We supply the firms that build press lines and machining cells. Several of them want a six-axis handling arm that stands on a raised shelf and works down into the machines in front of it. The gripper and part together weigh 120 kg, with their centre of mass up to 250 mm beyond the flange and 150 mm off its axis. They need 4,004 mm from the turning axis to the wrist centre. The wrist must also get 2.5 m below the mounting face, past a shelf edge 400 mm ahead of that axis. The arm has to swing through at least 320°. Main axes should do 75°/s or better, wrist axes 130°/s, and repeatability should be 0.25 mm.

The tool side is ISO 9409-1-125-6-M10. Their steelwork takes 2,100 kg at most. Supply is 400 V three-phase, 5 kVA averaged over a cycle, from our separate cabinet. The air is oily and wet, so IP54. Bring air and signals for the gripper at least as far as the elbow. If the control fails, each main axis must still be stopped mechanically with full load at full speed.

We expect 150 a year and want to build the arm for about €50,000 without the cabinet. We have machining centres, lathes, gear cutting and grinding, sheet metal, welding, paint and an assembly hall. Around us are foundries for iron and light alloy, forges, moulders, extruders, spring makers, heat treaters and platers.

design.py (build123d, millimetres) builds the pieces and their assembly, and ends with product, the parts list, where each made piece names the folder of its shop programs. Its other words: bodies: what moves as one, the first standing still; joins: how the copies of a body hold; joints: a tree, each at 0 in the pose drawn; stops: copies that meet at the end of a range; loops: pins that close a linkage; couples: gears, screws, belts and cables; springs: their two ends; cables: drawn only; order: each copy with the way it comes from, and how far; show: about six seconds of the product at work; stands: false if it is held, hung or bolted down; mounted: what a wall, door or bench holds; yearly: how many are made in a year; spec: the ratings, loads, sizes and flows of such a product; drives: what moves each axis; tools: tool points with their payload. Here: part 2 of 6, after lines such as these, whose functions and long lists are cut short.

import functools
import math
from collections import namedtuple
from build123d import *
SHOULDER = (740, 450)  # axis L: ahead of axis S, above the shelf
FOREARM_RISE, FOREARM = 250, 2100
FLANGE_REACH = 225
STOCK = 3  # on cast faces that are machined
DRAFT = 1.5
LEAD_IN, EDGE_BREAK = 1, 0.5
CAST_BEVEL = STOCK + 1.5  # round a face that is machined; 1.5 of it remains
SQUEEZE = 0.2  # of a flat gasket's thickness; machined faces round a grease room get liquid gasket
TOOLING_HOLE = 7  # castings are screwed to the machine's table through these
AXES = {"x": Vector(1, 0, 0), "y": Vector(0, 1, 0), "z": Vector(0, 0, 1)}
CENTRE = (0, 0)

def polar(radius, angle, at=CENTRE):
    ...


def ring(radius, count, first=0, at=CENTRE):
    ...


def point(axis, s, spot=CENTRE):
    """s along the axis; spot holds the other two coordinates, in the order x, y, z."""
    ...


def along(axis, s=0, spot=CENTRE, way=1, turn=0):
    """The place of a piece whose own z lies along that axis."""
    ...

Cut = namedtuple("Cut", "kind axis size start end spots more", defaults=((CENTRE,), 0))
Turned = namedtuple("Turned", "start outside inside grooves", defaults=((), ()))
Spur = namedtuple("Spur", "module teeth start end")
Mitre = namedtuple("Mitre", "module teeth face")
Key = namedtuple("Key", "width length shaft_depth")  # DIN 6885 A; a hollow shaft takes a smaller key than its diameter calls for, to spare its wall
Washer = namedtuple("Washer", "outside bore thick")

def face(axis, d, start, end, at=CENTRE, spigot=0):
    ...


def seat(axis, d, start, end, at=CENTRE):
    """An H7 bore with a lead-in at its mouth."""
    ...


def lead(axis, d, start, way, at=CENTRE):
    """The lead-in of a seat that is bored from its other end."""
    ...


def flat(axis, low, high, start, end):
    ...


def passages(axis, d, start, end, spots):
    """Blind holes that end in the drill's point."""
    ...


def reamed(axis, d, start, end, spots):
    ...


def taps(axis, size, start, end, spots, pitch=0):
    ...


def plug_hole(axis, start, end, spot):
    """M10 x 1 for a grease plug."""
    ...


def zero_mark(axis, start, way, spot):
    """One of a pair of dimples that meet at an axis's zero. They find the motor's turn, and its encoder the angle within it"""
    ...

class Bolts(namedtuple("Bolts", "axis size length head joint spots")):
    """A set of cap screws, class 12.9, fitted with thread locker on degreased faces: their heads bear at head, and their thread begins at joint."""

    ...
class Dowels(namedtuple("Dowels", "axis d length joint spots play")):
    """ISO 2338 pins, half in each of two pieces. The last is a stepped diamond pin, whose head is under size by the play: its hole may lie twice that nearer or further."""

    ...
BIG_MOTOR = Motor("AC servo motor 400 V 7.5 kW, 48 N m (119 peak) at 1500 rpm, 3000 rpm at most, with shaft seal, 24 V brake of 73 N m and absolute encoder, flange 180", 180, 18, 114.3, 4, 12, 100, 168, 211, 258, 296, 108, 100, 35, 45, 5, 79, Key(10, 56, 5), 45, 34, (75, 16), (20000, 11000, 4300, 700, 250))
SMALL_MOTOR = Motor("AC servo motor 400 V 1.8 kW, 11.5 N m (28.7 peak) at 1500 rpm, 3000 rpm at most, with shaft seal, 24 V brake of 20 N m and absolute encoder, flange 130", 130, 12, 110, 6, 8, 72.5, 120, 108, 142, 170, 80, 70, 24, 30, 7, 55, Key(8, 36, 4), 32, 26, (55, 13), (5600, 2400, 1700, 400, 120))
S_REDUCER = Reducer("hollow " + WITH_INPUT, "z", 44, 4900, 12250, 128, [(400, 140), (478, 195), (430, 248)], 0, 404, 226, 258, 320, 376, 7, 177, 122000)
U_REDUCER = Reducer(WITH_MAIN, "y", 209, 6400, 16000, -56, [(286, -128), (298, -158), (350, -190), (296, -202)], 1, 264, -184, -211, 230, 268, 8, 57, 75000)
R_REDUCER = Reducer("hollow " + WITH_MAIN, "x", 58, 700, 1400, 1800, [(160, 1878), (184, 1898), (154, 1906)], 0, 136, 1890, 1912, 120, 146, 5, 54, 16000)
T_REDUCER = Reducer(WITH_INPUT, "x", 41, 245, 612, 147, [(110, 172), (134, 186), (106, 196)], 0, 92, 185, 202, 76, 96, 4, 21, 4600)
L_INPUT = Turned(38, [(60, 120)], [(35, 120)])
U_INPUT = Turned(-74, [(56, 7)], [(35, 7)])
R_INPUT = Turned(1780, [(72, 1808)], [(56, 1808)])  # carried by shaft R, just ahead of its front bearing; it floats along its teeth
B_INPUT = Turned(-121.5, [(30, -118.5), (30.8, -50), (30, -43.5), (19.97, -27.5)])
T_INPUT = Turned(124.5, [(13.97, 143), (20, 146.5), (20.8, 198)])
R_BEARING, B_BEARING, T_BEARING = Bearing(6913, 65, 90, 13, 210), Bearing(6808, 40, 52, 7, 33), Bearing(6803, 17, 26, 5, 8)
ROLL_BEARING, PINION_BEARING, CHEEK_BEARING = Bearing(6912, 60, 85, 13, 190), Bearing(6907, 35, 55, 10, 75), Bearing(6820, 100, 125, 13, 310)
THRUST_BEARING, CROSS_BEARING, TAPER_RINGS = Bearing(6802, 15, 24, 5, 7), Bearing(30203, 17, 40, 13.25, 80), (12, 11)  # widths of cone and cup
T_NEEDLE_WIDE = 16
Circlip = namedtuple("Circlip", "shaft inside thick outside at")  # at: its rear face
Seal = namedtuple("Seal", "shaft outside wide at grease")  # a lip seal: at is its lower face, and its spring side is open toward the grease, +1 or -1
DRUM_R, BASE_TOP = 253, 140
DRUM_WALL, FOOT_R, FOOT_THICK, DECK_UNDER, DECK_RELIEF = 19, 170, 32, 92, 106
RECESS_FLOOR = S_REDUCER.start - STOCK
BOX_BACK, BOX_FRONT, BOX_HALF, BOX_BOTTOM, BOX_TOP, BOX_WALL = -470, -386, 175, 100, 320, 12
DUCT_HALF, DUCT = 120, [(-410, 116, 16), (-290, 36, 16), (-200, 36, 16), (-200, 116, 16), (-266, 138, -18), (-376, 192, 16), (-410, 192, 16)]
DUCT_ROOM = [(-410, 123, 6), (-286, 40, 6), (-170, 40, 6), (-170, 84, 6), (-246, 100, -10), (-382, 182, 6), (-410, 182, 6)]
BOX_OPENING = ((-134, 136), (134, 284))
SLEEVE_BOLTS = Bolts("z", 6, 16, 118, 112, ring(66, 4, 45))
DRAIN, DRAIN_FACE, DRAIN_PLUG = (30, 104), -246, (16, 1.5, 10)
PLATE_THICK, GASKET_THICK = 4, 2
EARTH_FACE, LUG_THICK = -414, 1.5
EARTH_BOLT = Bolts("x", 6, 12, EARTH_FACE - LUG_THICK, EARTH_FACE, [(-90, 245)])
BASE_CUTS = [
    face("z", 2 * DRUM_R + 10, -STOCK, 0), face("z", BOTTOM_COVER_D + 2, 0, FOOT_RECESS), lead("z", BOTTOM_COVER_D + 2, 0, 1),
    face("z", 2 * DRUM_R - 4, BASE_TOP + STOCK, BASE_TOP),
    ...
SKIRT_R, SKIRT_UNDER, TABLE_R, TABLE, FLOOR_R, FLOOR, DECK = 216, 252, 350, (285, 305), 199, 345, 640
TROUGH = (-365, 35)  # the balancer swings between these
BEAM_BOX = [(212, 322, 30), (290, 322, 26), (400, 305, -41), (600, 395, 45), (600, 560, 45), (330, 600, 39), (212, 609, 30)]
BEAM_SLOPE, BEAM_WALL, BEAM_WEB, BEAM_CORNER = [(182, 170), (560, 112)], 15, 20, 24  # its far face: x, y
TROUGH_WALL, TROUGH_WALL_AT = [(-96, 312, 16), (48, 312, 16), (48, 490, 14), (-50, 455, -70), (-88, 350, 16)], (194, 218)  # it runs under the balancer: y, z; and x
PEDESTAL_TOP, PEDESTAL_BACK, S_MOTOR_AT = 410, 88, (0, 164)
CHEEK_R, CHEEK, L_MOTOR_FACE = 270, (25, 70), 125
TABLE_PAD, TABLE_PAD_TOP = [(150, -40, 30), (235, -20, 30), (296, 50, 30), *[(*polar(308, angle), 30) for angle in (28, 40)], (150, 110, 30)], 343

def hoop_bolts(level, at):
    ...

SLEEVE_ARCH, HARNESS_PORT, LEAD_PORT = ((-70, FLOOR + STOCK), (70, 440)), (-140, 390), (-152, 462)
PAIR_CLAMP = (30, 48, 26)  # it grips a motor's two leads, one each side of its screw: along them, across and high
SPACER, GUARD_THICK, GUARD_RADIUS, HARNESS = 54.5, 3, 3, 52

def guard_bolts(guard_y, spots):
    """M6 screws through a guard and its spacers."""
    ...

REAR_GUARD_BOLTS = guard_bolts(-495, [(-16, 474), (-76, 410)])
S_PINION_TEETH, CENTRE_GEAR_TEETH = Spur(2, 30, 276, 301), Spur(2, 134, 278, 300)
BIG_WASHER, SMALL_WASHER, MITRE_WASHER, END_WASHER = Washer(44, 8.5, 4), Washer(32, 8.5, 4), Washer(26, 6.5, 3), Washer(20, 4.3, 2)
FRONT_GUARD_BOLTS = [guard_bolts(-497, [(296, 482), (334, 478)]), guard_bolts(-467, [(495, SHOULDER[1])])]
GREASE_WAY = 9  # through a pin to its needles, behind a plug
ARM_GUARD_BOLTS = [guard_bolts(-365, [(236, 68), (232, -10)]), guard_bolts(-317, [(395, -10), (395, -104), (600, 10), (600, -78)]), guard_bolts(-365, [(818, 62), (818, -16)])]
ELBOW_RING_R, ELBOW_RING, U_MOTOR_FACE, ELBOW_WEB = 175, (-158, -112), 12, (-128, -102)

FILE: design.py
ELBOW_SIDE = [(20, 0, 150), (190, -84, 16), (313, 60, 16), (313, 146, 16)]
WEB_PAD, WEB_PAD_OUT = ((212, 8), (290, 66)), -136
ELBOW_FLOOR, ELBOW_FLOOR_OUT = [(190, -83, 14), (313, 60, 14)], 128
FLOOR_RIB_THICK, FLOOR_RIB_FOOT, FLOOR_RIB_SWEEP = (60, 26), (136, -10), 64  # a tapered rib sweeps from the cup's back into the floor's rear end; its foot is radius and y
ELBOW_GUSSET, GUSSET_OUT = [(56, 172, 16), (112, 140, 16), (317, 146, 16), (317, 292, 16), (262, 292, 16), (66, 208, 16)], -190
CRADLE, CRADLE_FACE = [(-40, 88, 24), (96, 90, 22), (138, 175, 24), (138, 300, 24), (-174, 300, 24), (-174, 156, 24)], (300, 330)  # split from the gear case
U_CASE_BOLTS = Bolts("y", 12, 55, -190, ELBOW_RING[0], ring(162, 20))
U_LUG, U_LUG_THICK, U_LUG_FOOT = (-202, -114), 34, 72  # the two lugs that meet the elbow's absorbers
USER_PORTS = {"air": (191, -21), "signal": (232, 26)}  # the tool's air line and signal cable end here
USER_BOLTS = Bolts("y", 6, 16, ELBOW_FLOOR_OUT + PLATE_THICK, ELBOW_FLOOR_OUT, [(221, -47), (262, 0)])
USER_PLATE = [(*USER_BOLTS.spots[0], 10), (*USER_BOLTS.spots[1], 10), (*USER_PORTS["signal"], 18), (*USER_PORTS["air"], 18)]
U_MOTOR_BOLTS = Bolts("y", 12, 40, U_MOTOR_FACE + BIG_MOTOR.plate, U_MOTOR_FACE, ring(BIG_MOTOR.circle, 4, 45))
CRADLE_BOLTS = Bolts("x", 12, 50, 355, CRADLE_FACE[1], [(-181, 172), (-181, 226), (-181, 295), (146, 190), (146, 232), (146, 295), (-110, 126), (-42, 94), (28, 88), (92, 88)])
CRADLE_DOWELS = Dowels("x", 10, 24, CRADLE_FACE[1], [(-181, 260), (146, 264)], 0.06)
STAY_AT, STAY_FOOT, STAY_LONG, STAY_FLATS, STAY_STUD = (178, 141), -186.5, 160, 13, 14  # holds the elbow's guard beside its saddle
STAY_BOLT = Bolts("y", 8, 16, STAY_FOOT - STAY_LONG - GUARD_THICK, STAY_FOOT - STAY_LONG, [STAY_AT]).at((0, -FOREARM_RISE))
STAY_NUT = Bolts("z", STAY_BOLT.size, STAY_BOLT.length, STAY_LONG + GUARD_THICK, STAY_LONG, [CENTRE])
U_PLUG, U_CUP = (-108, 0), (-28, -4)
CUP_HOOP_AT, CUP_PAD_TOP, CUP_RIB_OUT = (-50, -90), 178, -174  # the harness's last grip stands on the cup, and the clamp of motor U's leads behind it
CUP_HOOP_BOLTS = hoop_bolts(CUP_PAD_TOP, CUP_HOOP_AT)
U_CLAMP_BOLT = Bolts("x", 6, 40, CUP_RIB_OUT - PAIR_CLAMP[2], CUP_RIB_OUT, [(-72, 0)])
ELBOW_CUTS = [
    face("y", 2 * ELBOW_RING_R + 4, ELBOW_RING[0] - STOCK, ELBOW_RING[0]), seat("y", U_REDUCER.case[1][0], ELBOW_RING[0], U_REDUCER.case[0][1] + 2),
    face("y", 256, U_MOTOR_FACE + STOCK, U_MOTOR_FACE), seat("y", BIG_MOTOR.pilot, U_CUP[0], U_MOTOR_FACE + STOCK + 1), lead("y", BIG_MOTOR.pilot, U_MOTOR_FACE, -1),
    flat("x", (-208, 44), (172, 334), CRADLE_FACE[1] + STOCK, CRADLE_FACE[1]),
    Cut("spot", "y", 22, ELBOW_FLOOR_OUT + STOCK, ELBOW_FLOOR_OUT, USER_BOLTS.spots), USER_BOLTS.tapped(), zero_mark("z", ELBOW_RING_R, -1, (0, ELBOW_RING[0] + 12)),
    U_CASE_BOLTS.tapped(), CUP_HOOP_BOLTS.tapped(), U_CLAMP_BOLT.tapped(), U_MOTOR_BOLTS.tapped(), CRADLE_BOLTS.tapped(), CRADLE_DOWELS.reamed(-1), plug_hole("y", *U_CUP[::-1], U_PLUG),
    Cut("spot", "y", 18, GUSSET_OUT, STAY_FOOT, [STAY_AT]), taps("y", STAY_BOLT.size, STAY_FOOT, STAY_FOOT + STAY_STUD + 3, [STAY_AT]),
    Cut("tooling", "y", TOOLING_HOLE, ELBOW_WEB[0], ELBOW_WEB[1], [(190, -40), (200, 95), (255, 88)]),
]

# ---------------------------------------------------------------- gear case and motor plate: about the forearm's axis
GEAR_CASE = [(-130, -48, 30), (-5, -106, 30), (95, -106, 30), (95, 106, 30), (-5, 106, 30), (-130, 48, 30)]
GEAR_CASE_WALL, MOTOR_PLATE, GEAR_ROOM_END, NOSE_R, NOSE_FACE = 25, (195, 215), 318, 108, 385
CASE_LUG = [(8, 124, 16), (66, 124, 16), (66, 141, 16), (8, 141, 16)]
LUG_RIBS, LUG_RIB_HIGH = [(327, 337), (347, 355)], 8
WRIST_MOTORS = {"R": (-82.5, 0), "B": (49.5, 66), "T": (49.5, -66)}
MOTOR_PLATE_BOLTS = Bolts("x", 8, 25, 204, MOTOR_PLATE[1], [(y, way * z) for y, z in ((-148, 25), (-75, 93), (18, 124), (113, 95)) for way in (-1, 1)] + [(113, 0)])
MOTOR_PLATE_DOWELS = Dowels("x", 8, 24, MOTOR_PLATE[1], [(-45, -107), (-45, 107)], 0.04)
WRIST_MOTOR_BOLTS = Bolts("x", 8, 22, MOTOR_PLATE[0] - SMALL_MOTOR.plate, MOTOR_PLATE[0], [spot for at in WRIST_MOTORS.values() for spot in ring(SMALL_MOTOR.circle, 4, 45, at)])
ROOT_BOLTS = Bolts("x", 10, 40, 405, NOSE_FACE, ring(92, 12, 15))
CASE_BOLTS, CASE_DOWELS = CRADLE_BOLTS.at((0, -FOREARM_RISE)), CRADLE_DOWELS._replace(spots=[(y, z - FOREARM_RISE) for y, z in CRADLE_DOWELS.spots])
ELBOW_GUARD_BOLTS = guard_bolts(-252, [(343, -95), (343, -51)])
R_BEARING_AT, CASE_PLUG, CASE_TOP, CASE_OUTLET, CASE_SIDE = 327, (262, 45), 136, (262, 0), 126
GEAR_CASE_CUTS = [
    flat("x", (-170, -146), (135, 146), MOTOR_PLATE[1] - STOCK, MOTOR_PLATE[1]),
    Cut("shoulder", "x", 66, CRADLE_FACE[1] - STOCK, CRADLE_FACE[1], [(y, z, r + 3) for y, z, r in GEAR_CASE]),
    face("x", 2 * NOSE_R + 8, NOSE_FACE + STOCK, NOSE_FACE), seat("x", R_BEARING.outside, NOSE_FACE, R_BEARING_AT),
    MOTOR_PLATE_BOLTS.tapped(), MOTOR_PLATE_DOWELS.reamed(1), *CASE_DOWELS.entered(1), CASE_BOLTS.spot_faced(), CASE_BOLTS.through(), ROOT_BOLTS.tapped(),
    Cut("spot", "y", 20, ELBOW_GUARD_BOLTS.joint - STOCK, ELBOW_GUARD_BOLTS.joint, ELBOW_GUARD_BOLTS.spots), ELBOW_GUARD_BOLTS.tapped(),
    taps("x", 12, 376, 352, [(12, 143), (62, 143)]),  # for the user's equipment
    plug_hole("z", CASE_TOP, 110, CASE_PLUG), plug_hole("y", CASE_SIDE, 102, CASE_OUTLET),
    Cut("tooling", "x", TOOLING_HOLE + 1, NOSE_FACE + STOCK, GEAR_ROOM_END, ring(64, 4, 45)),
]
MOTOR_PLATE_CUTS = [
    flat("x", (-170, -146), (135, 146), MOTOR_PLATE[0] - STOCK, MOTOR_PLATE[0]), flat("x", (-170, -146), (135, 146), MOTOR_PLATE[1] + STOCK, MOTOR_PLATE[1]),
    *[seat("x", SMALL_MOTOR.pilot, MOTOR_PLATE[0], MOTOR_PLATE[1], at) for at in WRIST_MOTORS.values()],
    MOTOR_PLATE_BOLTS.spot_faced(9), MOTOR_PLATE_BOLTS.through(), WRIST_MOTOR_BOLTS.tapped(),
    *MOTOR_PLATE_DOWELS.entered(-1, MOTOR_PLATE),
]

# ---------------------------------------------------------------- wrist drive in the gear case
INPUT_MODULE, PINION_TEETH, WHEEL_TEETH = 1.5, 40, 70
PINION_BACK, PINION_HUB, PINION_D, WHEEL_D = MOTOR_PLATE[0] + SMALL_MOTOR.shoulder, 44, INPUT_MODULE * (PINION_TEETH + 2), INPUT_MODULE * (WHEEL_TEETH + 2)
WHEEL_FACES = {"R": (276, 290), "B": (252, 266), "T": (228, 242)}
WHEEL_TEETH_OF = {k: Spur(INPUT_MODULE, WHEEL_TEETH, a, b) for k, (a, b) in WHEEL_FACES.items()}
PINION_TEETH_OF = {k: Spur(INPUT_MODULE, PINION_TEETH, a - 1, b + 1) for k, (a, b) in WHEEL_FACES.items()}
PINIONS = {
    "R": Turned(PINION_BACK, [(PINION_HUB, 275), (PINION_D, 291)], [(24, 291)]),
    "B": Turned(PINION_BACK, [(PINION_HUB, 251), (PINION_D, 267)], [(24, 267)]),
    "T": Turned(PINION_BACK, [(PINION_HUB, 227), (PINION_D, 243), (PINION_HUB, 251)], [(24, 251)]),
}
PINION_BOLTS = {k: Bolts("x", 8, length, PINIONS[k].outside[-1][1] + 4, MOTOR_PLATE[0] + SMALL_MOTOR.tip, [WRIST_MOTORS[k]]) for k, length in (("R", 60), ("B", 40), ("T", 25))}
WHEELS = {
    "R": Turned(276, [(WHEEL_D, 290), (80, 322), (74, R_BEARING_AT)], [(65.06, R_BEARING_AT)]),
    "B": Turned(252, [(WHEEL_D, 266)], [(38, 266)]),
    "T": Turned(222, [(30, 228), (WHEEL_D, 242)], [(14, 242)]),
}
# The small hubs slide onto their keys by hand. When the mesh has been set they are bonded with retaining compound, so that the torque reverses without play.
R_KEY, R_INPUT_KEY, B_KEY, T_KEY, SMALL_KEY, INPUT_KEY = Key(6, 40, 3.5), Key(6, 22, 3.5), Key(5, 12, 3), Key(5, 16, 3), Key(5, 14, 3), Key(6, 12, 3.5)
Keyed = namedtuple("Keyed", "key d at")  # a key on a shaft of diameter d, its middle at z
WHEEL_KEYS = {"R": Keyed(R_KEY, 65, 301), "B": Keyed(B_KEY, 38, 259), "T": Keyed(T_KEY, 14, 232)}
FRONT_KEYS = {"R": Keyed(R_INPUT_KEY, 56, 1794), "B": Keyed(SMALL_KEY, 34, 2054), "T": Keyed(SMALL_KEY, 14, 2075.5)}
WHEEL_CLIPS = {"R": Circlip(65, 62, 2.5, 75, 273.5), "B": Circlip(38, 36, 1.75, 44.5, 250.25), "T": Circlip(14, 13.4, 1, 17.6, 221)}
MITRE_CLIP, INPUT_CLIP, CARTRIDGE_CLIP = Circlip(34, 32.3, 1.5, 40, 2063), Circlip(56, 53, 2, 65, R_INPUT.outside[0][1]), Circlip(55, 48, 2, 58, 2042.5)
THRUST_CLIP = Circlip(24, 22, 1.2, 25.2, 2065)

# Each of the three concentric shafts is a rear end, a drawn tube, a middle, a tube and a front end, welded in line, dressed flush and straightened; the ends are then ground true to the middle's seat.
# R is located at its rear bearing, B and T at their front ones. The other outer rings slide 2 or more each way in their seats, and the bores between the seats are relieved
SHAFT_TUBES = {"R": (63.5, 4), "B": (38, 4), "T": (16, 3)}
SHAFT_REARS = {
    "R": Turned(269, [(65.01, 340), (69.95, 360), (63.5, 385), (55.4, 410)], [(52.02, 291), (52.8, 410)], [(62, 273.35, 276)]),
    "B": Turned(247, [(37.97, 266), (39.95, 280), (40.01, 287), (43.5, 293), (38, 315), (29.9, 340)], [(26.02, 266), (26.8, 340)], [(36, 250.15, 252)]),
    "T": Turned(218.5, [(13.97, 242), (16.95, 257), (17.01, 262), (19.5, 268), (16, 285), (9.9, 310)], (), [(13.4, 220.7, 222)]),
}
SHAFT_MIDDLES = {
    "R": Turned(1235, [(55.4, 1260), (63.5, 1283), (71, 1291), (65.01, 1308), (63.5, 1340), (55.4, 1365)], [(54, 52.8, 1240), (52.8, 1290), (52.8, 52.02, 1294), (52.02, 1307.5), (47, 1365)]),
    "B": Turned(1245, [(29.9, 1270), (38, 1292), (43.5, 1298), (40.01, 1308), (38, 1330), (29.9, 1355)], [(28.4, 26.8, 1250), (26.8, 1292), (26.8, 26.02, 1296), (26.02, 1306.5), (22, 1355)]),
    "T": Turned(1251, [(9.9, 1276), (16, 1294), (19.5, 1299), (17.01, 1306), (16, 1324), (9.9, 1349)]),
}
SHAFT_FRONTS = {
    "R": Turned(1702, [(55.4, 1727), (63.5, 1747), (60.01, 1760), (59.95, R_INPUT.start), (55.96, 1814), (52.5, 1910)], [(44, 1905.5), (47, 1910)], [(INPUT_CLIP.inside, INPUT_CLIP.at, INPUT_CLIP.at + 2.15)]),
    "B": Turned(1850, [(29.9, 1875), (38, 1895), (39.97, 1920), (39.5, 2032), (35.01, 2042), (33.97, 2067.8)], [(20, 2003), (21.97, 2060), (24.1, 2067.8)], [(32.3, 2063, 2064.85), (THRUST_CLIP.outside, THRUST_CLIP.at, THRUST_CLIP.at + 1.3)]),
    "T": Turned(1950, [(9.9, 1975), (15.99, 2059.5), (15.01, 2065), (13.97, 2083.5)]),
}
TRACKS = {"R": (1762, 1780), "B": (1898, 1920), "T": (1998, 2059)}  # case-hardened where a seal's lip or needles run
REAR_TRACKS = {"R": (341, 360), "B": (266, 280), "T": (242, 257)}
GEAR_CASE_SEALS = {"R": Seal(70, 85, 8, 344, -1), "B": Seal(40, 52, 7, 269.5, -1), "T": Seal(17, 26, 6, 247.5, -1)}  # one round each shaft keeps the gear case's grease out of the forearm
REAR_BEARINGS_AT, MIDDLE_BEARINGS_AT, FRONT_BEARINGS_AT = {"R": R_BEARING_AT, "B": 280, "T": 257}, {"R": 1291, "B": 1298, "T": 1299}, {"R": 1747, "B": 2032, "T": 2060}
SHAFT_FLOAT = 2
T_NEEDLES_AT = (2003, 2042)  # they carry the mitre's side load; shaft T's front ball bearing has play round it, and takes only the thrust
NEEDLE_SPACER = Turned(T_NEEDLES_AT[0] + T_NEEDLE_WIDE, [(21.8, T_NEEDLES_AT[1])], [(18, T_NEEDLES_AT[1])])  # it stops the front cup 1.5 short of the thrust shim
SHAFT_SEAL = Turned(1905.5, [(47, 1909.5)], [(40, 1909.5)])  # between shafts R and B
# DIN 988 shims, chosen to set the mitres' backlash and the taper bearings' preload.
SHIMS = {"Mitre shim": Washer(20, 14, 0.5), "Wheel shim": Washer(28, 20, 0.5), "Pinion shim": Washer(55, 45, 0.5), "Preload shim": Washer(24, 17, 0.5), "Thrust shim": Washer(21, 15, 0.5)}
SHIM, SHIM_PLAY = 0.5, 0.1
SPACER_RINGS = {"T mitre spacer": Washer(20, 14, 3), "B mitre spacer": Washer(42, 34, 4)}  # between a mitre's hub and the inner ring of its bearing

# ---------------------------------------------------------------- forearm: two welded tubes
# The walls thicken toward the root. Each seam is bevelled at 45 degrees and welded right through onto a spigot; the collar's face and the reducer's seats are milled afterwards.
TUBE_D, REAR_WALL, FRONT_WALL, COLLAR_FACE, ROLL_FACE, ROLL_R, WELD_STOCK = 135, 10, 8, 1312, 1878, 92, 1
ROOT_SLEEVE = Turned(R_BEARING_AT + R_BEARING.width + 0.2, [(89.92, NOSE_FACE), (204, 405), (162, 540), (162, TUBE_D, 552), (TUBE_D, 572), (106.8, 587)], [(GEAR_CASE_SEALS["R"].outside, GEAR_CASE_SEALS["R"].at + GEAR_CASE_SEALS["R"].wide), (80, 440), (98, 587)])
ROOT_TUBE = Turned(572, [(111, TUBE_D, 584), (TUBE_D, 837), (TUBE_D, 119, 845), (114.8, 860)], [(107, 860)])
REAR_COLLAR = Turned(1201, [(114.8, 1216), (119, TUBE_D, 1224), (TUBE_D, 1272), (178, COLLAR_FACE + WELD_STOCK)], [(105, 1265), (82, MIDDLE_BEARINGS_AT["R"] - SHAFT_FLOAT), (90 - 2 * WELD_STOCK, COLLAR_FACE + WELD_STOCK)])
FRONT_COLLAR = Turned(MIDDLE_BEARINGS_AT["R"] + R_BEARING.width + SHAFT_FLOAT, [(89.92, COLLAR_FACE), (178, 1345), (TUBE_D, 1365), (TUBE_D, 123, 1371), (118.8, 1386)], [(82, 1335), (109, 1386)])
ROLL_BORE_END, ROLL_ROOM_D = 1774, 100
ROLL_HOUSING = Turned(1740, [(118.8, 1755), (123, TUBE_D, 1761), (TUBE_D, 1770), (172, 2 * ROLL_R, 1776), (2 * ROLL_R, ROLL_FACE + WELD_STOCK)],
                      [(78, FRONT_BEARINGS_AT["R"] - SHAFT_FLOAT), (ROLL_BEARING.outside - 2 * WELD_STOCK, ROLL_BORE_END), (ROLL_ROOM_D, R_REDUCER.start - 4), (R_REDUCER.case[0][0] - 2 * WELD_STOCK, ROLL_FACE + WELD_STOCK)])
ROLL_SEAL = Seal(60, 85, 10, ROLL_BORE_END - 10, 1)
COLLAR_BOLTS, COLLAR_BACK_BOLTS = Bolts("x", 8, 50, 1345, COLLAR_FACE, ring(78, 12, 15)), Bolts("x", 8, 55, 1272, COLLAR_FACE, ring(78, 12))
R_CASE_BOLTS = Bolts("x", 6, 35, 1898, ROLL_FACE, ring(86, 16, 11.25))
ROLL_PLUG, R_WAYS = (1786, 0), ring(44, 4, 45)  # grease goes in behind reducer R, and through it

# ---------------------------------------------------------------- wrist body: about the wrist's centre
WRIST_FLANGE_R, WRIST_FLANGE, NECK_R, NECK_ROOM_R, BARREL_R, BARREL_HALF, BARREL_ROOM_R = 73, (-192, -163), 46, 39, 66, 48, 39
R_OUT_BOLTS = Bolts("x", 8, 45, -160, R_REDUCER.face - FOREARM, ring(58, 12, 15))
B_OUT_R, B_OUT_ANGLES = 52, range(-120, 121, 24)
B_OUT_BOLTS = Bolts("y", 10, 80, -107, -BARREL_HALF, [polar(B_OUT_R, a) for a in B_OUT_ANGLES])
CROSS_BOLTS = Bolts("y", 6, 25, 62, BARREL_HALF, [polar(38, a) for a in range(-110, 111, 55)])
B_SPIGOT, CARTRIDGE_SEAT = 84, 55
CARTRIDGE_BOLTS = Bolts("x", 5, 16, -181, R_OUT_BOLTS.joint, ring(44, 4))
R_OUTLET = (-178, 0)
WRIST_CUTS = [
    face("x", 2 * WRIST_FLANGE_R + 8, WRIST_FLANGE[0] - STOCK, WRIST_FLANGE[0]), seat("x", R_REDUCER.carrier, WRIST_FLANGE[0], R_OUT_BOLTS.joint),
    face("x", 101, R_OUT_BOLTS.joint, -175), face("x", 76, -175, -148),
    *[face("y", 2 * BARREL_R + 8, way * (BARREL_HALF + STOCK), way * BARREL_HALF) for way in (-1, 1)],
    seat("y", B_SPIGOT, -BARREL_HALF, -42), seat("y", CARTRIDGE_SEAT, 30, BARREL_HALF + STOCK + 1), lead("y", CARTRIDGE_SEAT, BARREL_HALF, -1),
    B_OUT_BOLTS.tapped(), CROSS_BOLTS.tapped(), R_OUT_BOLTS._replace(head=R_OUT_BOLTS.joint, joint=R_OUT_BOLTS.head).through(3),
    Cut("back", "x", 2 * WRIST_FLANGE_R + 4, R_OUT_BOLTS.head + 2 * STOCK, R_OUT_BOLTS.head, more=2 * NECK_R + 9),
    plug_hole("y", WRIST_FLANGE_R, WRIST_FLANGE_R - 10, R_OUTLET), passages("y", 6, WRIST_FLANGE_R, 49, [R_OUTLET]),
    plug_hole("z", BARREL_R, BARREL_ROOM_R - 1, CENTRE), zero_mark("z", WRIST_FLANGE_R, -1, (-180, 0)), zero_mark("y", -NECK_R - 0.3, 1, (-116, 0)),
]
PINION_CARTRIDGE = Turned(-192, [(72.97, CARTRIDGE_BOLTS.joint), (100, CARTRIDGE_BOLTS.head), (72, -52)], [(60, -186), (49, -68.5), (55, -52)], [(58, -57.5, -55.35)])
BIG_MITRE, SMALL_MITRE = Mitre(2.5, 28, 12), Mitre(2.5, 20, 11)
MitreHub = namedtuple("MitreHub", "teeth bore key recess front back hub end")
B_MITRE_PINION = MitreHub(BIG_MITRE, 34, SMALL_KEY, 46, 37, 41, 50, 54)
B_MITRE_WHEEL = MitreHub(BIG_MITRE, 20, INPUT_KEY, 40, 27, 39, 40, 43)
T_MITRE = MitreHub(SMALL_MITRE, 14, SMALL_KEY, 26, 16, 29, 28, 31.5)
B_INPUT_KEY, T_INPUT_KEY = Keyed(INPUT_KEY, 20, -35), Keyed(SMALL_KEY, 14, 132.5)
# Each cross shaft runs in two taper roller bearings, back to back, whose cups bear on the cartridge's middle shoulder
CROSS_BACKS = (35, 69.5)
CARTRIDGE_BORE = [(CROSS_BEARING.outside, CROSS_BACKS[0] + CROSS_BEARING.width), (34, CROSS_BACKS[1] - CROSS_BEARING.width), (CROSS_BEARING.outside, 70)]
CHEEK_SEAL, CHEEK_BEARING_AT = Seal(100, 125, 8, 50, 1), 58.5  # the seal closes the transfer gears' room toward the wrist body
CHEEK_FLOOR = CHEEK_BEARING_AT + CHEEK_BEARING.width
CROSS_CARTRIDGE = Turned(CROSS_BACKS[0], [(CARTRIDGE_SEAT - 0.06, BARREL_HALF), (97, 99.95, 50), (99.95, CHEEK_BEARING_AT), (100.02, CHEEK_FLOOR), (106, 74)], [*CARTRIDGE_BORE[:2], (CROSS_BEARING.outside, 74)])
SECOND_CARTRIDGE = Turned(CROSS_BACKS[0], [(CARTRIDGE_SEAT - 0.06, 62), (80, 67), (50, 70)], CARTRIDGE_BORE)
CROSS_SHAFT = Turned(16.5, [(13.97, CROSS_BACKS[0]), (17.01, 70), (13.97, 87.5)])
CROSS_KEYS = [Keyed(SMALL_KEY, 14, 24.5), Keyed(SMALL_KEY, 14, 79)]
TRANSFER_TEETH = Spur(1.5, 72, 76, 88)
TRANSFER_GEAR = Turned(70, [(30, TRANSFER_TEETH.start), (111, TRANSFER_TEETH.end)], [(14, 88)])
SECOND = (TRANSFER_TEETH.module * TRANSFER_TEETH.teeth, 0)

# ---------------------------------------------------------------- wrist head: x toward the flange
HEAD_R, HEAD_NEAR, HEAD_FAR, SNOUT_R, SNOUT_END, BRIDGE_R = 110, (-120, -50), (50, 97), 73, 201, 33
ZERO_LUG = [(*polar(r, 174), 9) for r in (102, 112)]
NEAR_CHEEK, NEAR_CHEEK_OUT = [(0, 0, 108), (136, -56, 20), (136, 48, 20)], -86
FAR_LUG, SECOND_COLLAR = [(82, 66, 10), (82, 77, 10)], [(0, 14), (BRIDGE_R - 1, 14), (37, 22), (37, 55), (0, 55)]
FAR_CHEEK, FAR_ROOM, FAR_FLOOR = [(0, 0, 80), (*SECOND, 72)], [(0, 0, 66), (*SECOND, 59)], 72
SNOUT = [(0, 100), (36, 100), (66, 136), (SNOUT_R, 150), (SNOUT_R, SNOUT_END + STOCK), (0, SNOUT_END + STOCK)]
B_CASE_BOLTS = Bolts("y", 6, 30, -106, -90, ring(88, 18, 10))
B_COVER_BOLTS = Bolts("y", 4, 12, -124, HEAD_NEAR[0], ring(103.5, 6, 30))
SECOND_BOLTS = Bolts("y", 5, 12, 67, 62, ring(33.5, 4, 45))
SIDE_COVER_BOLTS = Bolts("y", 5, 14, 102, HEAD_FAR[1], [polar(73, a) for a in (90, 150, 210, 270)] + [polar(65.5, a, SECOND) for a in (-90, -30, 30, 90)])
SIDE_GASKET, SIDE_COVER_OUT = 1, 108
SIDE_COVER_IN = HEAD_FAR[1] + SIDE_GASKET * (1 - SQUEEZE)
T_CASE_BOLTS = Bolts("x", 6, 25, 186, 172, ring(61, 16, 11.25))
HEAD_PLUG = (136, 20)
HEAD_CUTS = [
    face("y", 2 * HEAD_R + 8, HEAD_NEAR[0] - STOCK, HEAD_NEAR[0]), seat("y", 194, HEAD_NEAR[0], B_CASE_BOLTS.joint), seat("y", 160, B_CASE_BOLTS.joint, HEAD_NEAR[1] + 1),
    flat("y", (-90, -90), (190, 90), HEAD_FAR[1] + STOCK, HEAD_FAR[1]), seat("y", CHEEK_BEARING.outside - 0.02, FAR_FLOOR, HEAD_FAR[0] - 1),
    face("y", 82, FAR_FLOOR, SECOND_BOLTS.joint, SECOND), seat("y", CARTRIDGE_SEAT, SECOND_BOLTS.joint, 14, SECOND),
    face("x", 2 * SNOUT_R + 8, SNOUT_END + STOCK, SNOUT_END), face("x", 135, SNOUT_END, T_CASE_BOLTS.joint), seat("x", 110, T_CASE_BOLTS.joint, T_REDUCER.start - 5),
    B_CASE_BOLTS.tapped(), B_COVER_BOLTS.tapped(), SECOND_BOLTS.at(SECOND).tapped(), SIDE_COVER_BOLTS.tapped(), T_CASE_BOLTS.tapped(),
    plug_hole("y", NEAR_CHEEK_OUT, NEAR_CHEEK_OUT + 12, HEAD_PLUG), passages("y", GREASE_WAY - 1, NEAR_CHEEK_OUT, -14, [HEAD_PLUG]),
    zero_mark("x", -HEAD_R, 1, (HEAD_NEAR[1] - 12, 0)), zero_mark("z", SNOUT_R, -1, (192, 0)),
]
B_COVER = Turned(-140, [(160, 184, -132), (184, -129), (212, 220, -125), (220, HEAD_NEAR[0]), (193.9, -114)], [(0, -133), (150, 186, -122), (186, -114)], [(190.8, -118.65, -116)])
B_COVER_RING = (191, 2)
B_PLUG, T_PLUG = (62, 32), (54, 0)
SIDE_COVER_CUTS = [flat("y", (-90, -90), (190, 90), SIDE_COVER_IN - STOCK, SIDE_COVER_IN), SIDE_COVER_BOLTS.spot_faced(6), SIDE_COVER_BOLTS.through(), plug_hole("y", SIDE_COVER_OUT, SIDE_COVER_IN, T_PLUG)]
TOOL_RECESS = FLANGE_REACH - 8
TOOL_FLANGE = Turned(198, [(100, T_REDUCER.face), (160, FLANGE_REACH)], [(T_REDUCER.carrier, T_REDUCER.face), (0, TOOL_RECESS), (80, FLANGE_REACH)])  # ISO 9409-1-125-6-M10: outside 160 h8, recess 80 H7
TOOL_BOLTS = Bolts("x", 8, 25, TOOL_RECESS - 8, T_REDUCER.face, ring(32, 12, 15))
TOOL_DOWELS = Dowels("z", 8, 12, T_REDUCER.face, [polar(40, 0)], 0.04)  # the pilot centres the flange, and this pin lets it on in one position only
TOOL_CUTS = [
    TOOL_BOLTS.upright().spot_faced(8), TOOL_BOLTS.upright().through(), TOOL_DOWELS.reamed(1), plug_hole("z", TOOL_RECESS, T_REDUCER.face, CENTRE),
    taps("z", 10, FLANGE_REACH, T_REDUCER.face, ring(62.5, 6, 30)), reamed("z", 10, FLANGE_REACH, FLANGE_REACH - 12, [polar(62.5, 0)]), zero_mark("y", 80, -1, (0, 210)),
]

# ---------------------------------------------------------------- harness guards: rows are x, y, z0, z1; lips are (panel, edge, depth)
Guard = namedtuple("Guard", "rows lips bolts saddles stays", defaults=([],))  # saddles are x, y, z and the harness's slope
REAR_GUARD = Guard([(-168, -495, 387, 450), (-158, -495, 385, 477), (-81, -495, 373, 539), (-23, -495, 437, 585), (7, -495, 470, 580), (30, -495, 520, 535)], [(1, "top", 40), (1, "low", 40)], [REAR_GUARD_BOLTS], [(-78, -495, 478, 48)])
FRONT_GUARD = Guard([(283, -497, 469, 577), (358, -497, 463, 583), (385, -467, 436, 566), (510, -467, 436, 560), (536, -467, 484, 558)], [(2, "top", 40)], FRONT_GUARD_BOLTS, [(450, -467, 510, -3)])
ARM_GUARD = Guard([(216, -365, -20, 84), (283, -365, -34, 84), (365, -317, -122, 2), (635, -317, -90, 26), (770, -365, -32, 80), (838, -365, -29, 76)], [(2, "top", 44)], ARM_GUARD_BOLTS, [(450, -317, -48, 7), (550, -317, -36, 7)])
ELBOW_GUARD = Guard([(70, -348, -115, -67), (111, -348, -145, -30), (196, -348, -121, -33), (313, -252, -125, -28), (392, -252, -159, -34), (443, -252, -159, -43)], [(2, "top", 40)], [ELBOW_GUARD_BOLTS], [(150, -348, -80, 15)], [STAY_BOLT])
SADDLE_WIDE, SADDLE_THICK, SADDLE_FOOT = 14, 1.5, 5
INSERT_D, INSERT_LONG = HARNESS + 1, 24  # a saddle squeezes this split rubber insert, which has a hole for each lead
GUARD_SPACER = Turned(0, [(14, SPACER)], [(6.6, SPACER)])
BAND_D, BAND_WIDE, HARNESS_BEND = HARNESS + 8, 24, [(-262, -270, 390), (-218, -392, 404), (-140, -458, 424)]  # a strap is wound round the middle of this bend
HARNESS_TIE = (HARNESS + 2, 6)  # across and wide

# ---------------------------------------------------------------- small screws in the ends of shafts, and the phase of each gear
L_INPUT_BOLT = Bolts("y", 8, 30, L_INPUT.start - BIG_WASHER.thick, L_MOTOR_FACE - BIG_MOTOR.tip, [SHOULDER])
U_INPUT_BOLT = Bolts("y", 8, 30, U_INPUT.start - BIG_WASHER.thick, U_MOTOR_FACE - BIG_MOTOR.tip, [CENTRE])
B_INPUT_BOLT = Bolts("y", 6, 16, MITRE_WASHER.thick - B_MITRE_WHEEL.front, B_INPUT.outside[-1][1], [CENTRE])
T_SHAFT_BOLT = Bolts("x", 4, 10, FOREARM - T_MITRE.front + END_WASHER.thick, SHAFT_FRONTS["T"].outside[-1][1], [CENTRE])
T_INPUT_BOLT = Bolts("x", 4, 10, SECOND[0] + T_MITRE.front - END_WASHER.thick, T_INPUT.start, [CENTRE])
CROSS_END_BOLTS = [Bolts("y", 4, 10, T_MITRE.front - END_WASHER.thick, CROSS_SHAFT.start, [CENTRE]), Bolts("y", 4, 10, TRANSFER_TEETH.end + END_WASHER.thick, CROSS_SHAFT.outside[-1][1], [CENTRE])]


def meshing(at, wheel, pinion):
    """The turn of a pinion that stands there, when its wheel has a tooth on +x."""
    angle = math.degrees(math.atan2(at[1], at[0]))
    return (angle * (1 + wheel / pinion) + 180 + 180 / pinion) % (360 / pinion)


S_PINION_TURN = meshing(S_MOTOR_AT, CENTRE_GEAR_TEETH.teeth, S_PINION_TEETH.teeth)
PINION_TURNS = {k: meshing(at, WHEEL_TEETH, PINION_TEETH) for k, at in WRIST_MOTORS.items()}
B_INPUT_TURN, CROSS_TURN, SECOND_TURN = 180 / BIG_MITRE.teeth, 180 / SMALL_MITRE.teeth, 221
T_INPUT_TURN = CROSS_TURN - SECOND_TURN
# ---------------------------------------------------------------- sketches and features that many pieces share
def belt(axis, s, circles, inset=0.0):
    """An outline of tangents round circles (u, v, radius), counterclockwise; a negative radius is a hollow."""
    rounds = [((u, v), r - inset) for u, v, r in circles]
    normals = [math.degrees(math.atan2(b[1] - a[1], b[0] - a[0]) - math.acos((ra - rb) / math.dist(a, b))) for (a, ra), (b, rb) in zip(rounds, rounds[1:] + rounds[:1])]
    edges = []
    for k, (at, r) in enumerate(rounds):
        come, go, (next_at, next_r) = normals[k - 1], normals[k], rounds[(k + 1) % len(rounds)]
        sweep = (go - come) % 360 - (360 if r < 0 else 0)
        edges.append(Edge.make_three_point_arc(*(point(axis, s, polar(r, come + sweep * f, at)) for f in (0, 0.5, 1))))
        edges.append(Edge.make_line(point(axis, s, polar(r, go, at)), point(axis, s, polar(next_r, go, next_at))))
    return Wire(edges)


def corners(low, high, r):
    return [(low[0] + r, low[1] + r, r), (high[0] - r, low[1] + r, r), (high[0] - r, high[1] - r, r), (low[0] + r, high[1] - r, r)]


def square(side, r, at=CENTRE):
    return corners((at[0] - side / 2, at[1] - side / 2), (at[0] + side / 2, at[1] + side / 2), r)


def pad(axis, circles, start, end, edge=0, draft=DRAFT):
    """An outline drawn from start to end with draft, and rounded there."""
    inset = min(abs(end - start) * math.tan(math.radians(draft)), min(r for *_, r in circles if r > 0) - edge - 1)
    if inset > 0:
        body = Solid.make_loft([belt(axis, start, circles), belt(axis, end, circles, inset)], ruled=True)
    else:
        body = Solid.extrude(Face(belt(axis, start, circles)), AXES[axis] * (end - start))
    return body.fillet(edge, [e for e in body.edges() if all(abs((e @ f).dot(AXES[axis]) - end) < 1e-3 for f in (0, 0.5, 1))]) if edge else body


def prism(axis, points, start, end):
    return Solid.extrude(Face(Wire.make_polygon([point(axis, start, p) for p in points])), AXES[axis] * (end - start))


def block(axis, low, high, start, end):
    return prism(axis, [low, (high[0], low[1]), high, (low[0], high[1])], start, end)


def half_section(points):
    """A face in the plane xz through (radius, z), or (radius, z, fillet)."""
    outline = Face(Wire.make_polygon([(p[0], 0, p[1]) for p in points]))
    for r, z, radius in (p for p in points if len(p) == 3):
        outline = outline.fillet_2d(radius, [min(outline.vertices(), key=lambda v: (Vector(v) - Vector(r, 0, z)).length)])
    return outline


def spun(axis, points, at=CENTRE):
    return Solid.revolve(half_section(points), 360, Axis.Z).moved(along(axis, 0, at))


def rod(axis, d, start, end, at=CENTRE):
    return spun(axis, [(0, start), (d / 2, start), (d / 2, end), (0, end)], at)


def boss(axis, d, start, end, at=CENTRE, draft=2):
    """A cast boss that is d across at its end."""
    return spun(axis, [(0, start), (d / 2 + abs(end - start) * math.tan(math.radians(draft)), start), (d / 2, end), (0, end)], at)


def contour(start, steps):
    points = []
    for *d, to in steps:
        points += [p for p in ((d[0] / 2, start), (d[-1] / 2, to)) if p not in points[-1:]]
        start = to
    return points


def turned_outline(piece):
    """Radius and z round the half section, outside first, with every square outer corner broken."""
    end = piece.outside[-1][-1]
    points = contour(piece.start, piece.outside) + contour(piece.start, piece.inside or [(0, end)])[::-1]
    out = []
    for a, b, c in zip(points[-1:] + points, points, points[1:] + points[:1]):
        come, go = Vector(*b) - Vector(*a), Vector(*c) - Vector(*b)
        square_corner = b[0] > 0 and come.normalized().cross(go.normalized()).Z > 0.999 and min(come.length, go.length) > 3 * EDGE_BREAK - 0.1
        out += [tuple(round(v, 4) for v in p)[:2] for p in (Vector(*b) - come.normalized() * EDGE_BREAK, Vector(*b) + go.normalized() * EDGE_BREAK)] if square_corner else [b]
    return out


def inner_groove(piece, d, start):
    at = lambda steps: next(step[0] for step in steps if step[-1] > start)
    return bool(piece.inside) and d - at(piece.inside) < at(piece.outside) - d


def turned_section(piece):
    section = half_section(turned_outline(piece))
    for d, start, end in piece.grooves:
        beyond = 0 if inner_groove(piece, d, start) else d
        section = section.cut(half_section([(d / 2, start), (beyond, start), (beyond, end), (d / 2, end)])).face()
    return section


def drilled_past(cut):
    """How much deeper than its thread or reamed length a blind hole is drilled."""
    return {"tap": 3 * cut.more, "ream": 0.6}.get(cut.kind, 0)


def cutters(cut):
    """What one machined feature takes away."""
    way, r = math.copysign(1, cut.end - cut.start), cut.size / 2
    start, end = cut.start, cut.end
    if cut.kind == "flat":
        return [pad(cut.axis, corners(*cut.spots, cut.size), start - way, end, draft=0)]
    if cut.kind == "shoulder":
        return [pad(cut.axis, [(u, v, island + cut.size) for u, v, island in cut.spots], start - way, end, draft=0).cut(pad(cut.axis, cut.spots, start - 2 * way, end + way, draft=0))]
    if cut.kind == "face" and cut.more:
        inner = cut.more / 2
        outline = [(inner - LEAD_IN, start - way), (r, start - way), (r, end), (inner, end), (inner, start + way * LEAD_IN), (inner - LEAD_IN, start)]
    elif cut.kind in ("seat", "lead"):
        floor = [(r, end), (0, end)] if cut.kind == "seat" else [(0, start + way * LEAD_IN)]
        outline = [(0, start - way), (r + LEAD_IN, start - way), (r + LEAD_IN, start), (r, start + way * LEAD_IN), *floor]
    elif cut.kind in ("tap", "ream", "blind"):
        core, deep = r - cut.more / 2, end + way * drilled_past(cut)
        outline = [(0, start - way), (r, start - way), *([(r, end), (core, end)] if cut.more else []), (core, deep), (0, deep + way * 0.6 * core)]
    elif cut.kind in ("back", "groove"):
        outline = [(cut.more / 2, start), (r, start), (r, end), (cut.more / 2, end)]
    else:
        end += way * (cut.kind in ("hole", "tooling"))
        outline = [(0, start - way), (r, start - way), (r, end), (0, end)]
    return [spun(cut.axis, outline, spot) for spot in cut.spots]


def machine(*cuts):
    """Takes the features out of the piece that is being built: faces and seats first, then all the holes."""
    milled = ("flat", "shoulder", "face", "seat", "lead", "back", "groove")
    for cut in (c for c in cuts if c.kind in milled):
        add(cutters(cut), mode=Mode.SUBTRACT)
    for kinds in (("spot",), ("hole", "tap", "ream", "tooling"), ("blind",)):
        if tools := [tool for c in cuts if c.kind in kinds for tool in cutters(c)]:
            add(tools, mode=Mode.SUBTRACT)


def machine_aslant(places_and_cuts):
    """Holes that lie along no axis of the piece, each given in a place of its own."""
    add([place * tool for place, cut in places_and_cuts for tool in cutters(cut)], mode=Mode.SUBTRACT)


def cove(axis, corner, ways, r, start, end):
    """A cast fillet in an inside corner, which opens toward those two ways."""
    centre, root = (tuple(c + way * size for c, way in zip(corner, ways)) for size in (r, -3))
    return block(axis, root, centre, start, end).cut(rod(axis, 2 * r - 0.4, start - 1, end + 1, centre))


def key_shape(key):
    return pad("x", [(0, -(key.length - key.width) / 2, key.width / 2), (0, (key.length - key.width) / 2, key.width / 2)], 0, key_high(key), draft=0)


def key_high(key):
    return {8: 7, 10: 8}.get(key.width, key.width)


def key_place(keyed):
    return Pos(keyed.d / 2 - keyed.key.shaft_depth, 0, keyed.at)


def key_pocket(keyed):
    return key_shape(keyed.key).moved(key_place(keyed))


def keyway_depth(key, d):
    """From the hub's axis to the floor of its keyway."""
    return d / 2 - key.shaft_depth + key_high(key) + 0.3


def keyway(key, d, start, end):
    return block("z", (0, -key.width / 2), (keyway_depth(key, d), key.width / 2), start - 1, end + 1)


BACKLASH = 0.06  # of the module, off each tooth


def gap_angle(module, teeth, radius):
    """Half the angle of an involute gap of 20 degrees at that radius."""
    base, involute = module * teeth / 2 * math.cos(math.radians(20)), lambda a: math.tan(a) - a
    return math.degrees((math.pi / 2 + BACKLASH) / teeth - involute(math.radians(20)) + involute(math.acos(min(base / radius, 1))))


def tooth_gaps(spur):
    """The gaps of a spur gear that has a tooth on +x."""
    pitch = spur.module * spur.teeth / 2
    radii = [pitch + spur.module * f for f in (-1.25, 0, 1.2)]
    one, other = ([point("z", spur.start - 0.5, polar(r, way * gap_angle(spur.module, spur.teeth, r))) for r in radii] for way in (-1, 1))
    outline = Wire([Edge.make_three_point_arc(*one), Edge.make_line(one[-1], other[-1]), Edge.make_three_point_arc(*other[::-1]), Edge.make_line(other[0], one[0])])
    gap = Solid.extrude(Face(outline), (0, 0, spur.end - spur.start + 1))
    return [gap.moved(Rot(0, 0, 360 * (k + 0.5) / spur.teeth)) for k in range(spur.teeth)]


def mitre_point(mitre, height, scale=1.0):
    """Radius and z of a point on the back cone, so many modules above the pitch line; scale runs it toward the apex."""
    pitch, rise = mitre.module * mitre.teeth / 2, mitre.module * height / math.sqrt(2)
    return ((pitch + rise) * scale, (pitch - rise) * scale)


def mitre_toe(mitre):
    return 1 - mitre.face / (mitre.module * mitre.teeth / math.sqrt(2))


def mitre_gaps(mitre):
    virtual = mitre.teeth * math.sqrt(2)

    def outline(scale):
        flanks = []
        for way in (-1, 1):
            flank = []
            for height in (-1.25, 0, 1.3):
                radius = mitre.module * (virtual / 2 + height)
                across, up = polar(radius, 90 - 0.15 - gap_angle(mitre.module, virtual, radius))
                r, z = mitre_point(mitre, up / mitre.module - virtual / 2, scale)
                flank.append(Vector(r, way * across * scale, z))
            flanks.append(flank)
        one, other = flanks
        return Wire([Edge.make_three_point_arc(*one), Edge.make_line(one[-1], other[-1]), Edge.make_three_point_arc(*other[::-1]), Edge.make_line(other[0], one[0])])

    gap = Solid.make_loft([outline(mitre_toe(mitre) - 0.05), outline(1.05)], ruled=True)
    return [gap.moved(Rot(0, 0, 360 * (k + 0.5) / mitre.teeth)) for k in range(mitre.teeth)]


Panel = namedtuple("Panel", "start way length low high bend")  # low, high: the edges' z at both ends; bend: degrees at its far end


def panels(guard):
    """The flat panels of a guard between its bends."""
    ways = [Vector(b[0] - a[0], b[1] - a[1]).normalized() for a, b in zip(guard.rows, guard.rows[1:])]
    bends = [0, *(math.degrees(math.atan2(a.cross(b).Z, a.dot(b))) for a, b in zip(ways, ways[1:])), 0]
    trims = [(GUARD_RADIUS + GUARD_THICK / 2) * math.tan(math.radians(abs(bend)) / 2) for bend in bends]
    return [Panel(Vector(*a[:2]) + way * trims[k], way, math.dist(a[:2], b[:2]) - trims[k] - trims[k + 1], (a[2], b[2]), (a[3], b[3]), bends[k + 1])
            for k, (a, b, way) in enumerate(zip(guard.rows, guard.rows[1:], ways))]


LIP_SET_BACK = 14


def lip_line(panel, edge):
    """Both ends of a lip's root in the panel's own plane, and the way out from it."""
    z = panel.high if edge == "top" else panel.low
    a, b = Vector(0, z[0]), Vector(panel.length, z[1])
    run = (b - a).normalized()
    return a + run * LIP_SET_BACK, b - run * LIP_SET_BACK, Vector(-run.Y, run.X) * (1 if edge == "top" else -1)


def folded(guard):
    """Panels, bends and lips of a guard."""
    half, solids = GUARD_THICK / 2, []
    for k, panel in enumerate(panels(guard)):
        plane = Plane(panel.start, x_dir=panel.way, z_dir=panel.way.cross(AXES["z"]))
        outline = [(0, panel.low[0]), (panel.length, panel.low[1]), (panel.length, panel.high[1]), (0, panel.high[0])]
        solids.append(prism("z", outline, -half, half).moved(plane.location))
        if abs(panel.bend) > 0.01:
            end = Face(Wire.make_polygon([(panel.length, z, w) for z, w in ((panel.low[1], -half), (panel.high[1], -half), (panel.high[1], half), (panel.low[1], half))]))
            way = math.copysign(1, panel.bend)
            solids.append(Solid.revolve(end, abs(panel.bend), Axis((panel.length, 0, -way * (GUARD_RADIUS + half)), (0, way, 0))).moved(plane.location))
        for _, edge, depth in (lip for lip in guard.lips if lip[0] == k):
            a, b, out = lip_line(panel, edge)
            down = Vector(0, 0, -1)
            root = Face(Wire.make_polygon([a + down * half, b + down * half, b - down * half, a - down * half]))
            hinge = Axis(a + down * (GUARD_RADIUS + half), out.cross(down))
            solids += [s.moved(plane.location) for s in (Solid.revolve(root, 90, hinge), Solid.extrude(root.rotate(hinge, 90), down * depth))]
    return solids


# ---------------------------------------------------------------- castings: each is a skin, less its cores, machined
@functools.cache
def base_skin():
    with BuildPart() as skin:
        add(spun("z", [(0, -STOCK), (DRUM_R - CAST_BEVEL, -STOCK), (DRUM_R, CAST_BEVEL - STOCK), (DRUM_R - 3, BASE_TOP - 9, 10), (DRUM_R - 13, BASE_TOP + STOCK), (0, BASE_TOP + STOCK)]))
        for way in (-1, 1):
            add(pad("y", corners((BOX_BACK - 20, BOX_BOTTOM), (BOX_FRONT, BOX_TOP), 16), 0, way * BOX_HALF, edge=10, draft=1))
        add(block("x", (-2 * BOX_HALF, 0), (2 * BOX_HALF, 2 * BOX_TOP), BOX_BACK - 40, BOX_BACK - STOCK), mode=Mode.SUBTRACT)
        chamfer(skin.faces().sort_by(Axis.X)[0].edges(), CAST_BEVEL)
        for way in (-1, 1):
            add(pad("y", DUCT, 0, way * DUCT_HALF, edge=10, draft=1))
        add(boss("y", 30, -DRUM_R - 2, DRAIN_FACE, DRAIN, draft=10), mode=Mode.SUBTRACT)
    return skin.part


@functools.cache
def base_core():
    """The room under the deck, the reducer's recess over it, the duct and the connector box."""
    room, recess = DRUM_R - DRUM_WALL, S_REDUCER.case[0][0] / 2 - STOCK
    with BuildPart() as core:
        add(spun("z", [(0, -50), (FOOT_R, -50), (FOOT_R, FOOT_THICK), (room, FOOT_THICK, 6), (room - 2, DECK_UNDER, 10), (170, DECK_UNDER), (160, DECK_RELIEF, 6), (100, DECK_RELIEF, 6), (88, DECK_UNDER), (52, DECK_UNDER),
                       (52, SLEEVE_BOLTS.joint + STOCK), (86, SLEEVE_BOLTS.joint + STOCK),
                       (90, RECESS_FLOOR), (recess, RECESS_FLOOR), (recess, BASE_TOP + 50), (0, BASE_TOP + 50)]))
        add(pad("y", DUCT_ROOM, BOX_WALL - DUCT_HALF + 4, DUCT_HALF - BOX_WALL - 4, draft=0))
        add(pad("x", corners((-BOX_HALF + 16, BOX_BOTTOM + 16), (BOX_HALF - 16, BOX_TOP - 16), 10), BOX_BACK + BOX_WALL, BOX_FRONT - BOX_WALL - 2, draft=0))
        add(pad("x", corners(*BOX_OPENING, 12), BOX_BACK - 50, BOX_BACK + BOX_WALL + 5, draft=0))
        add(boss("x", 16, BOX_FRONT - BOX_WALL, EARTH_FACE - STOCK, *EARTH_BOLT.spots, draft=10), mode=Mode.SUBTRACT)
    return core.part


def make_base():
    with BuildPart() as base:
        add(base_skin())
        add(base_core(), mode=Mode.SUBTRACT)
        machine(*BASE_CUTS)
    return base.part


@functools.cache
def turret_floor():
    """Skirt, table and floor."""
    under, over = TABLE
    return spun("z", [(0, SKIRT_UNDER - STOCK), (SKIRT_R, SKIRT_UNDER - STOCK), (SKIRT_R + 1, under, 5), (TABLE_R, under), (TABLE_R, over, 8), (FLOOR_R + 1, over, 5), (FLOOR_R, FLOOR + STOCK, 8), (0, FLOOR + STOCK)])


def turret_cheek():
    return spun("y", [(0, CHEEK[0] - STOCK), (CHEEK_R - 0.5, CHEEK[0] - STOCK), (CHEEK_R, TROUGH[1]), (CHEEK_R - 1, CHEEK[1], 8), (228, CHEEK[1] + 2, 10), (212, 110, 16), (0, 110)], SHOULDER)


def beam_box(wall=0):
    """The far beam's box, or with a wall the room in it."""
    (x0, y0), (x1, y1) = BEAM_SLOPE
    slope = Plane((x0, y0 - wall, 0), z_dir=(y0 - y1, x1 - x0, 0))
    box = pad("y", [(x, z, r - wall) for x, z, r in BEAM_BOX], TROUGH[1] + BEAM_WEB * bool(wall), y0 + 10, draft=0).split(slope, Keep.BOTTOM)
    return box.fillet(BEAM_CORNER - wall, max(box.faces(), key=lambda f: f.normal_at().dot(slope.z_dir)).edges())


def beam_foot():
    """The pad on the table, and the fillet in which the box's far wall runs out on it."""
    (x0, y0), (x1, y1) = BEAM_SLOPE
    return [pad("z", TABLE_PAD, TABLE[1] - 5, TABLE_PAD_TOP, edge=8), cove("x", (0, 0), (1, 1), 30, 26, 84).moved(Pos(x0, y0, TABLE_PAD_TOP) * Rot(0, 0, math.degrees(math.atan2(y1 - y0, x1 - x0))))]


def trough_walls():
    """What stands in the trough: the front wall, and the fillet at the far web's foot."""
    return [pad("x", TROUGH_WALL, *TROUGH_WALL_AT, draft=0), cove("x", (TROUGH[1], TABLE_PAD_TOP), (-1, 1), 30, SLEEVE_ARCH[1][0] + 5, 290)]
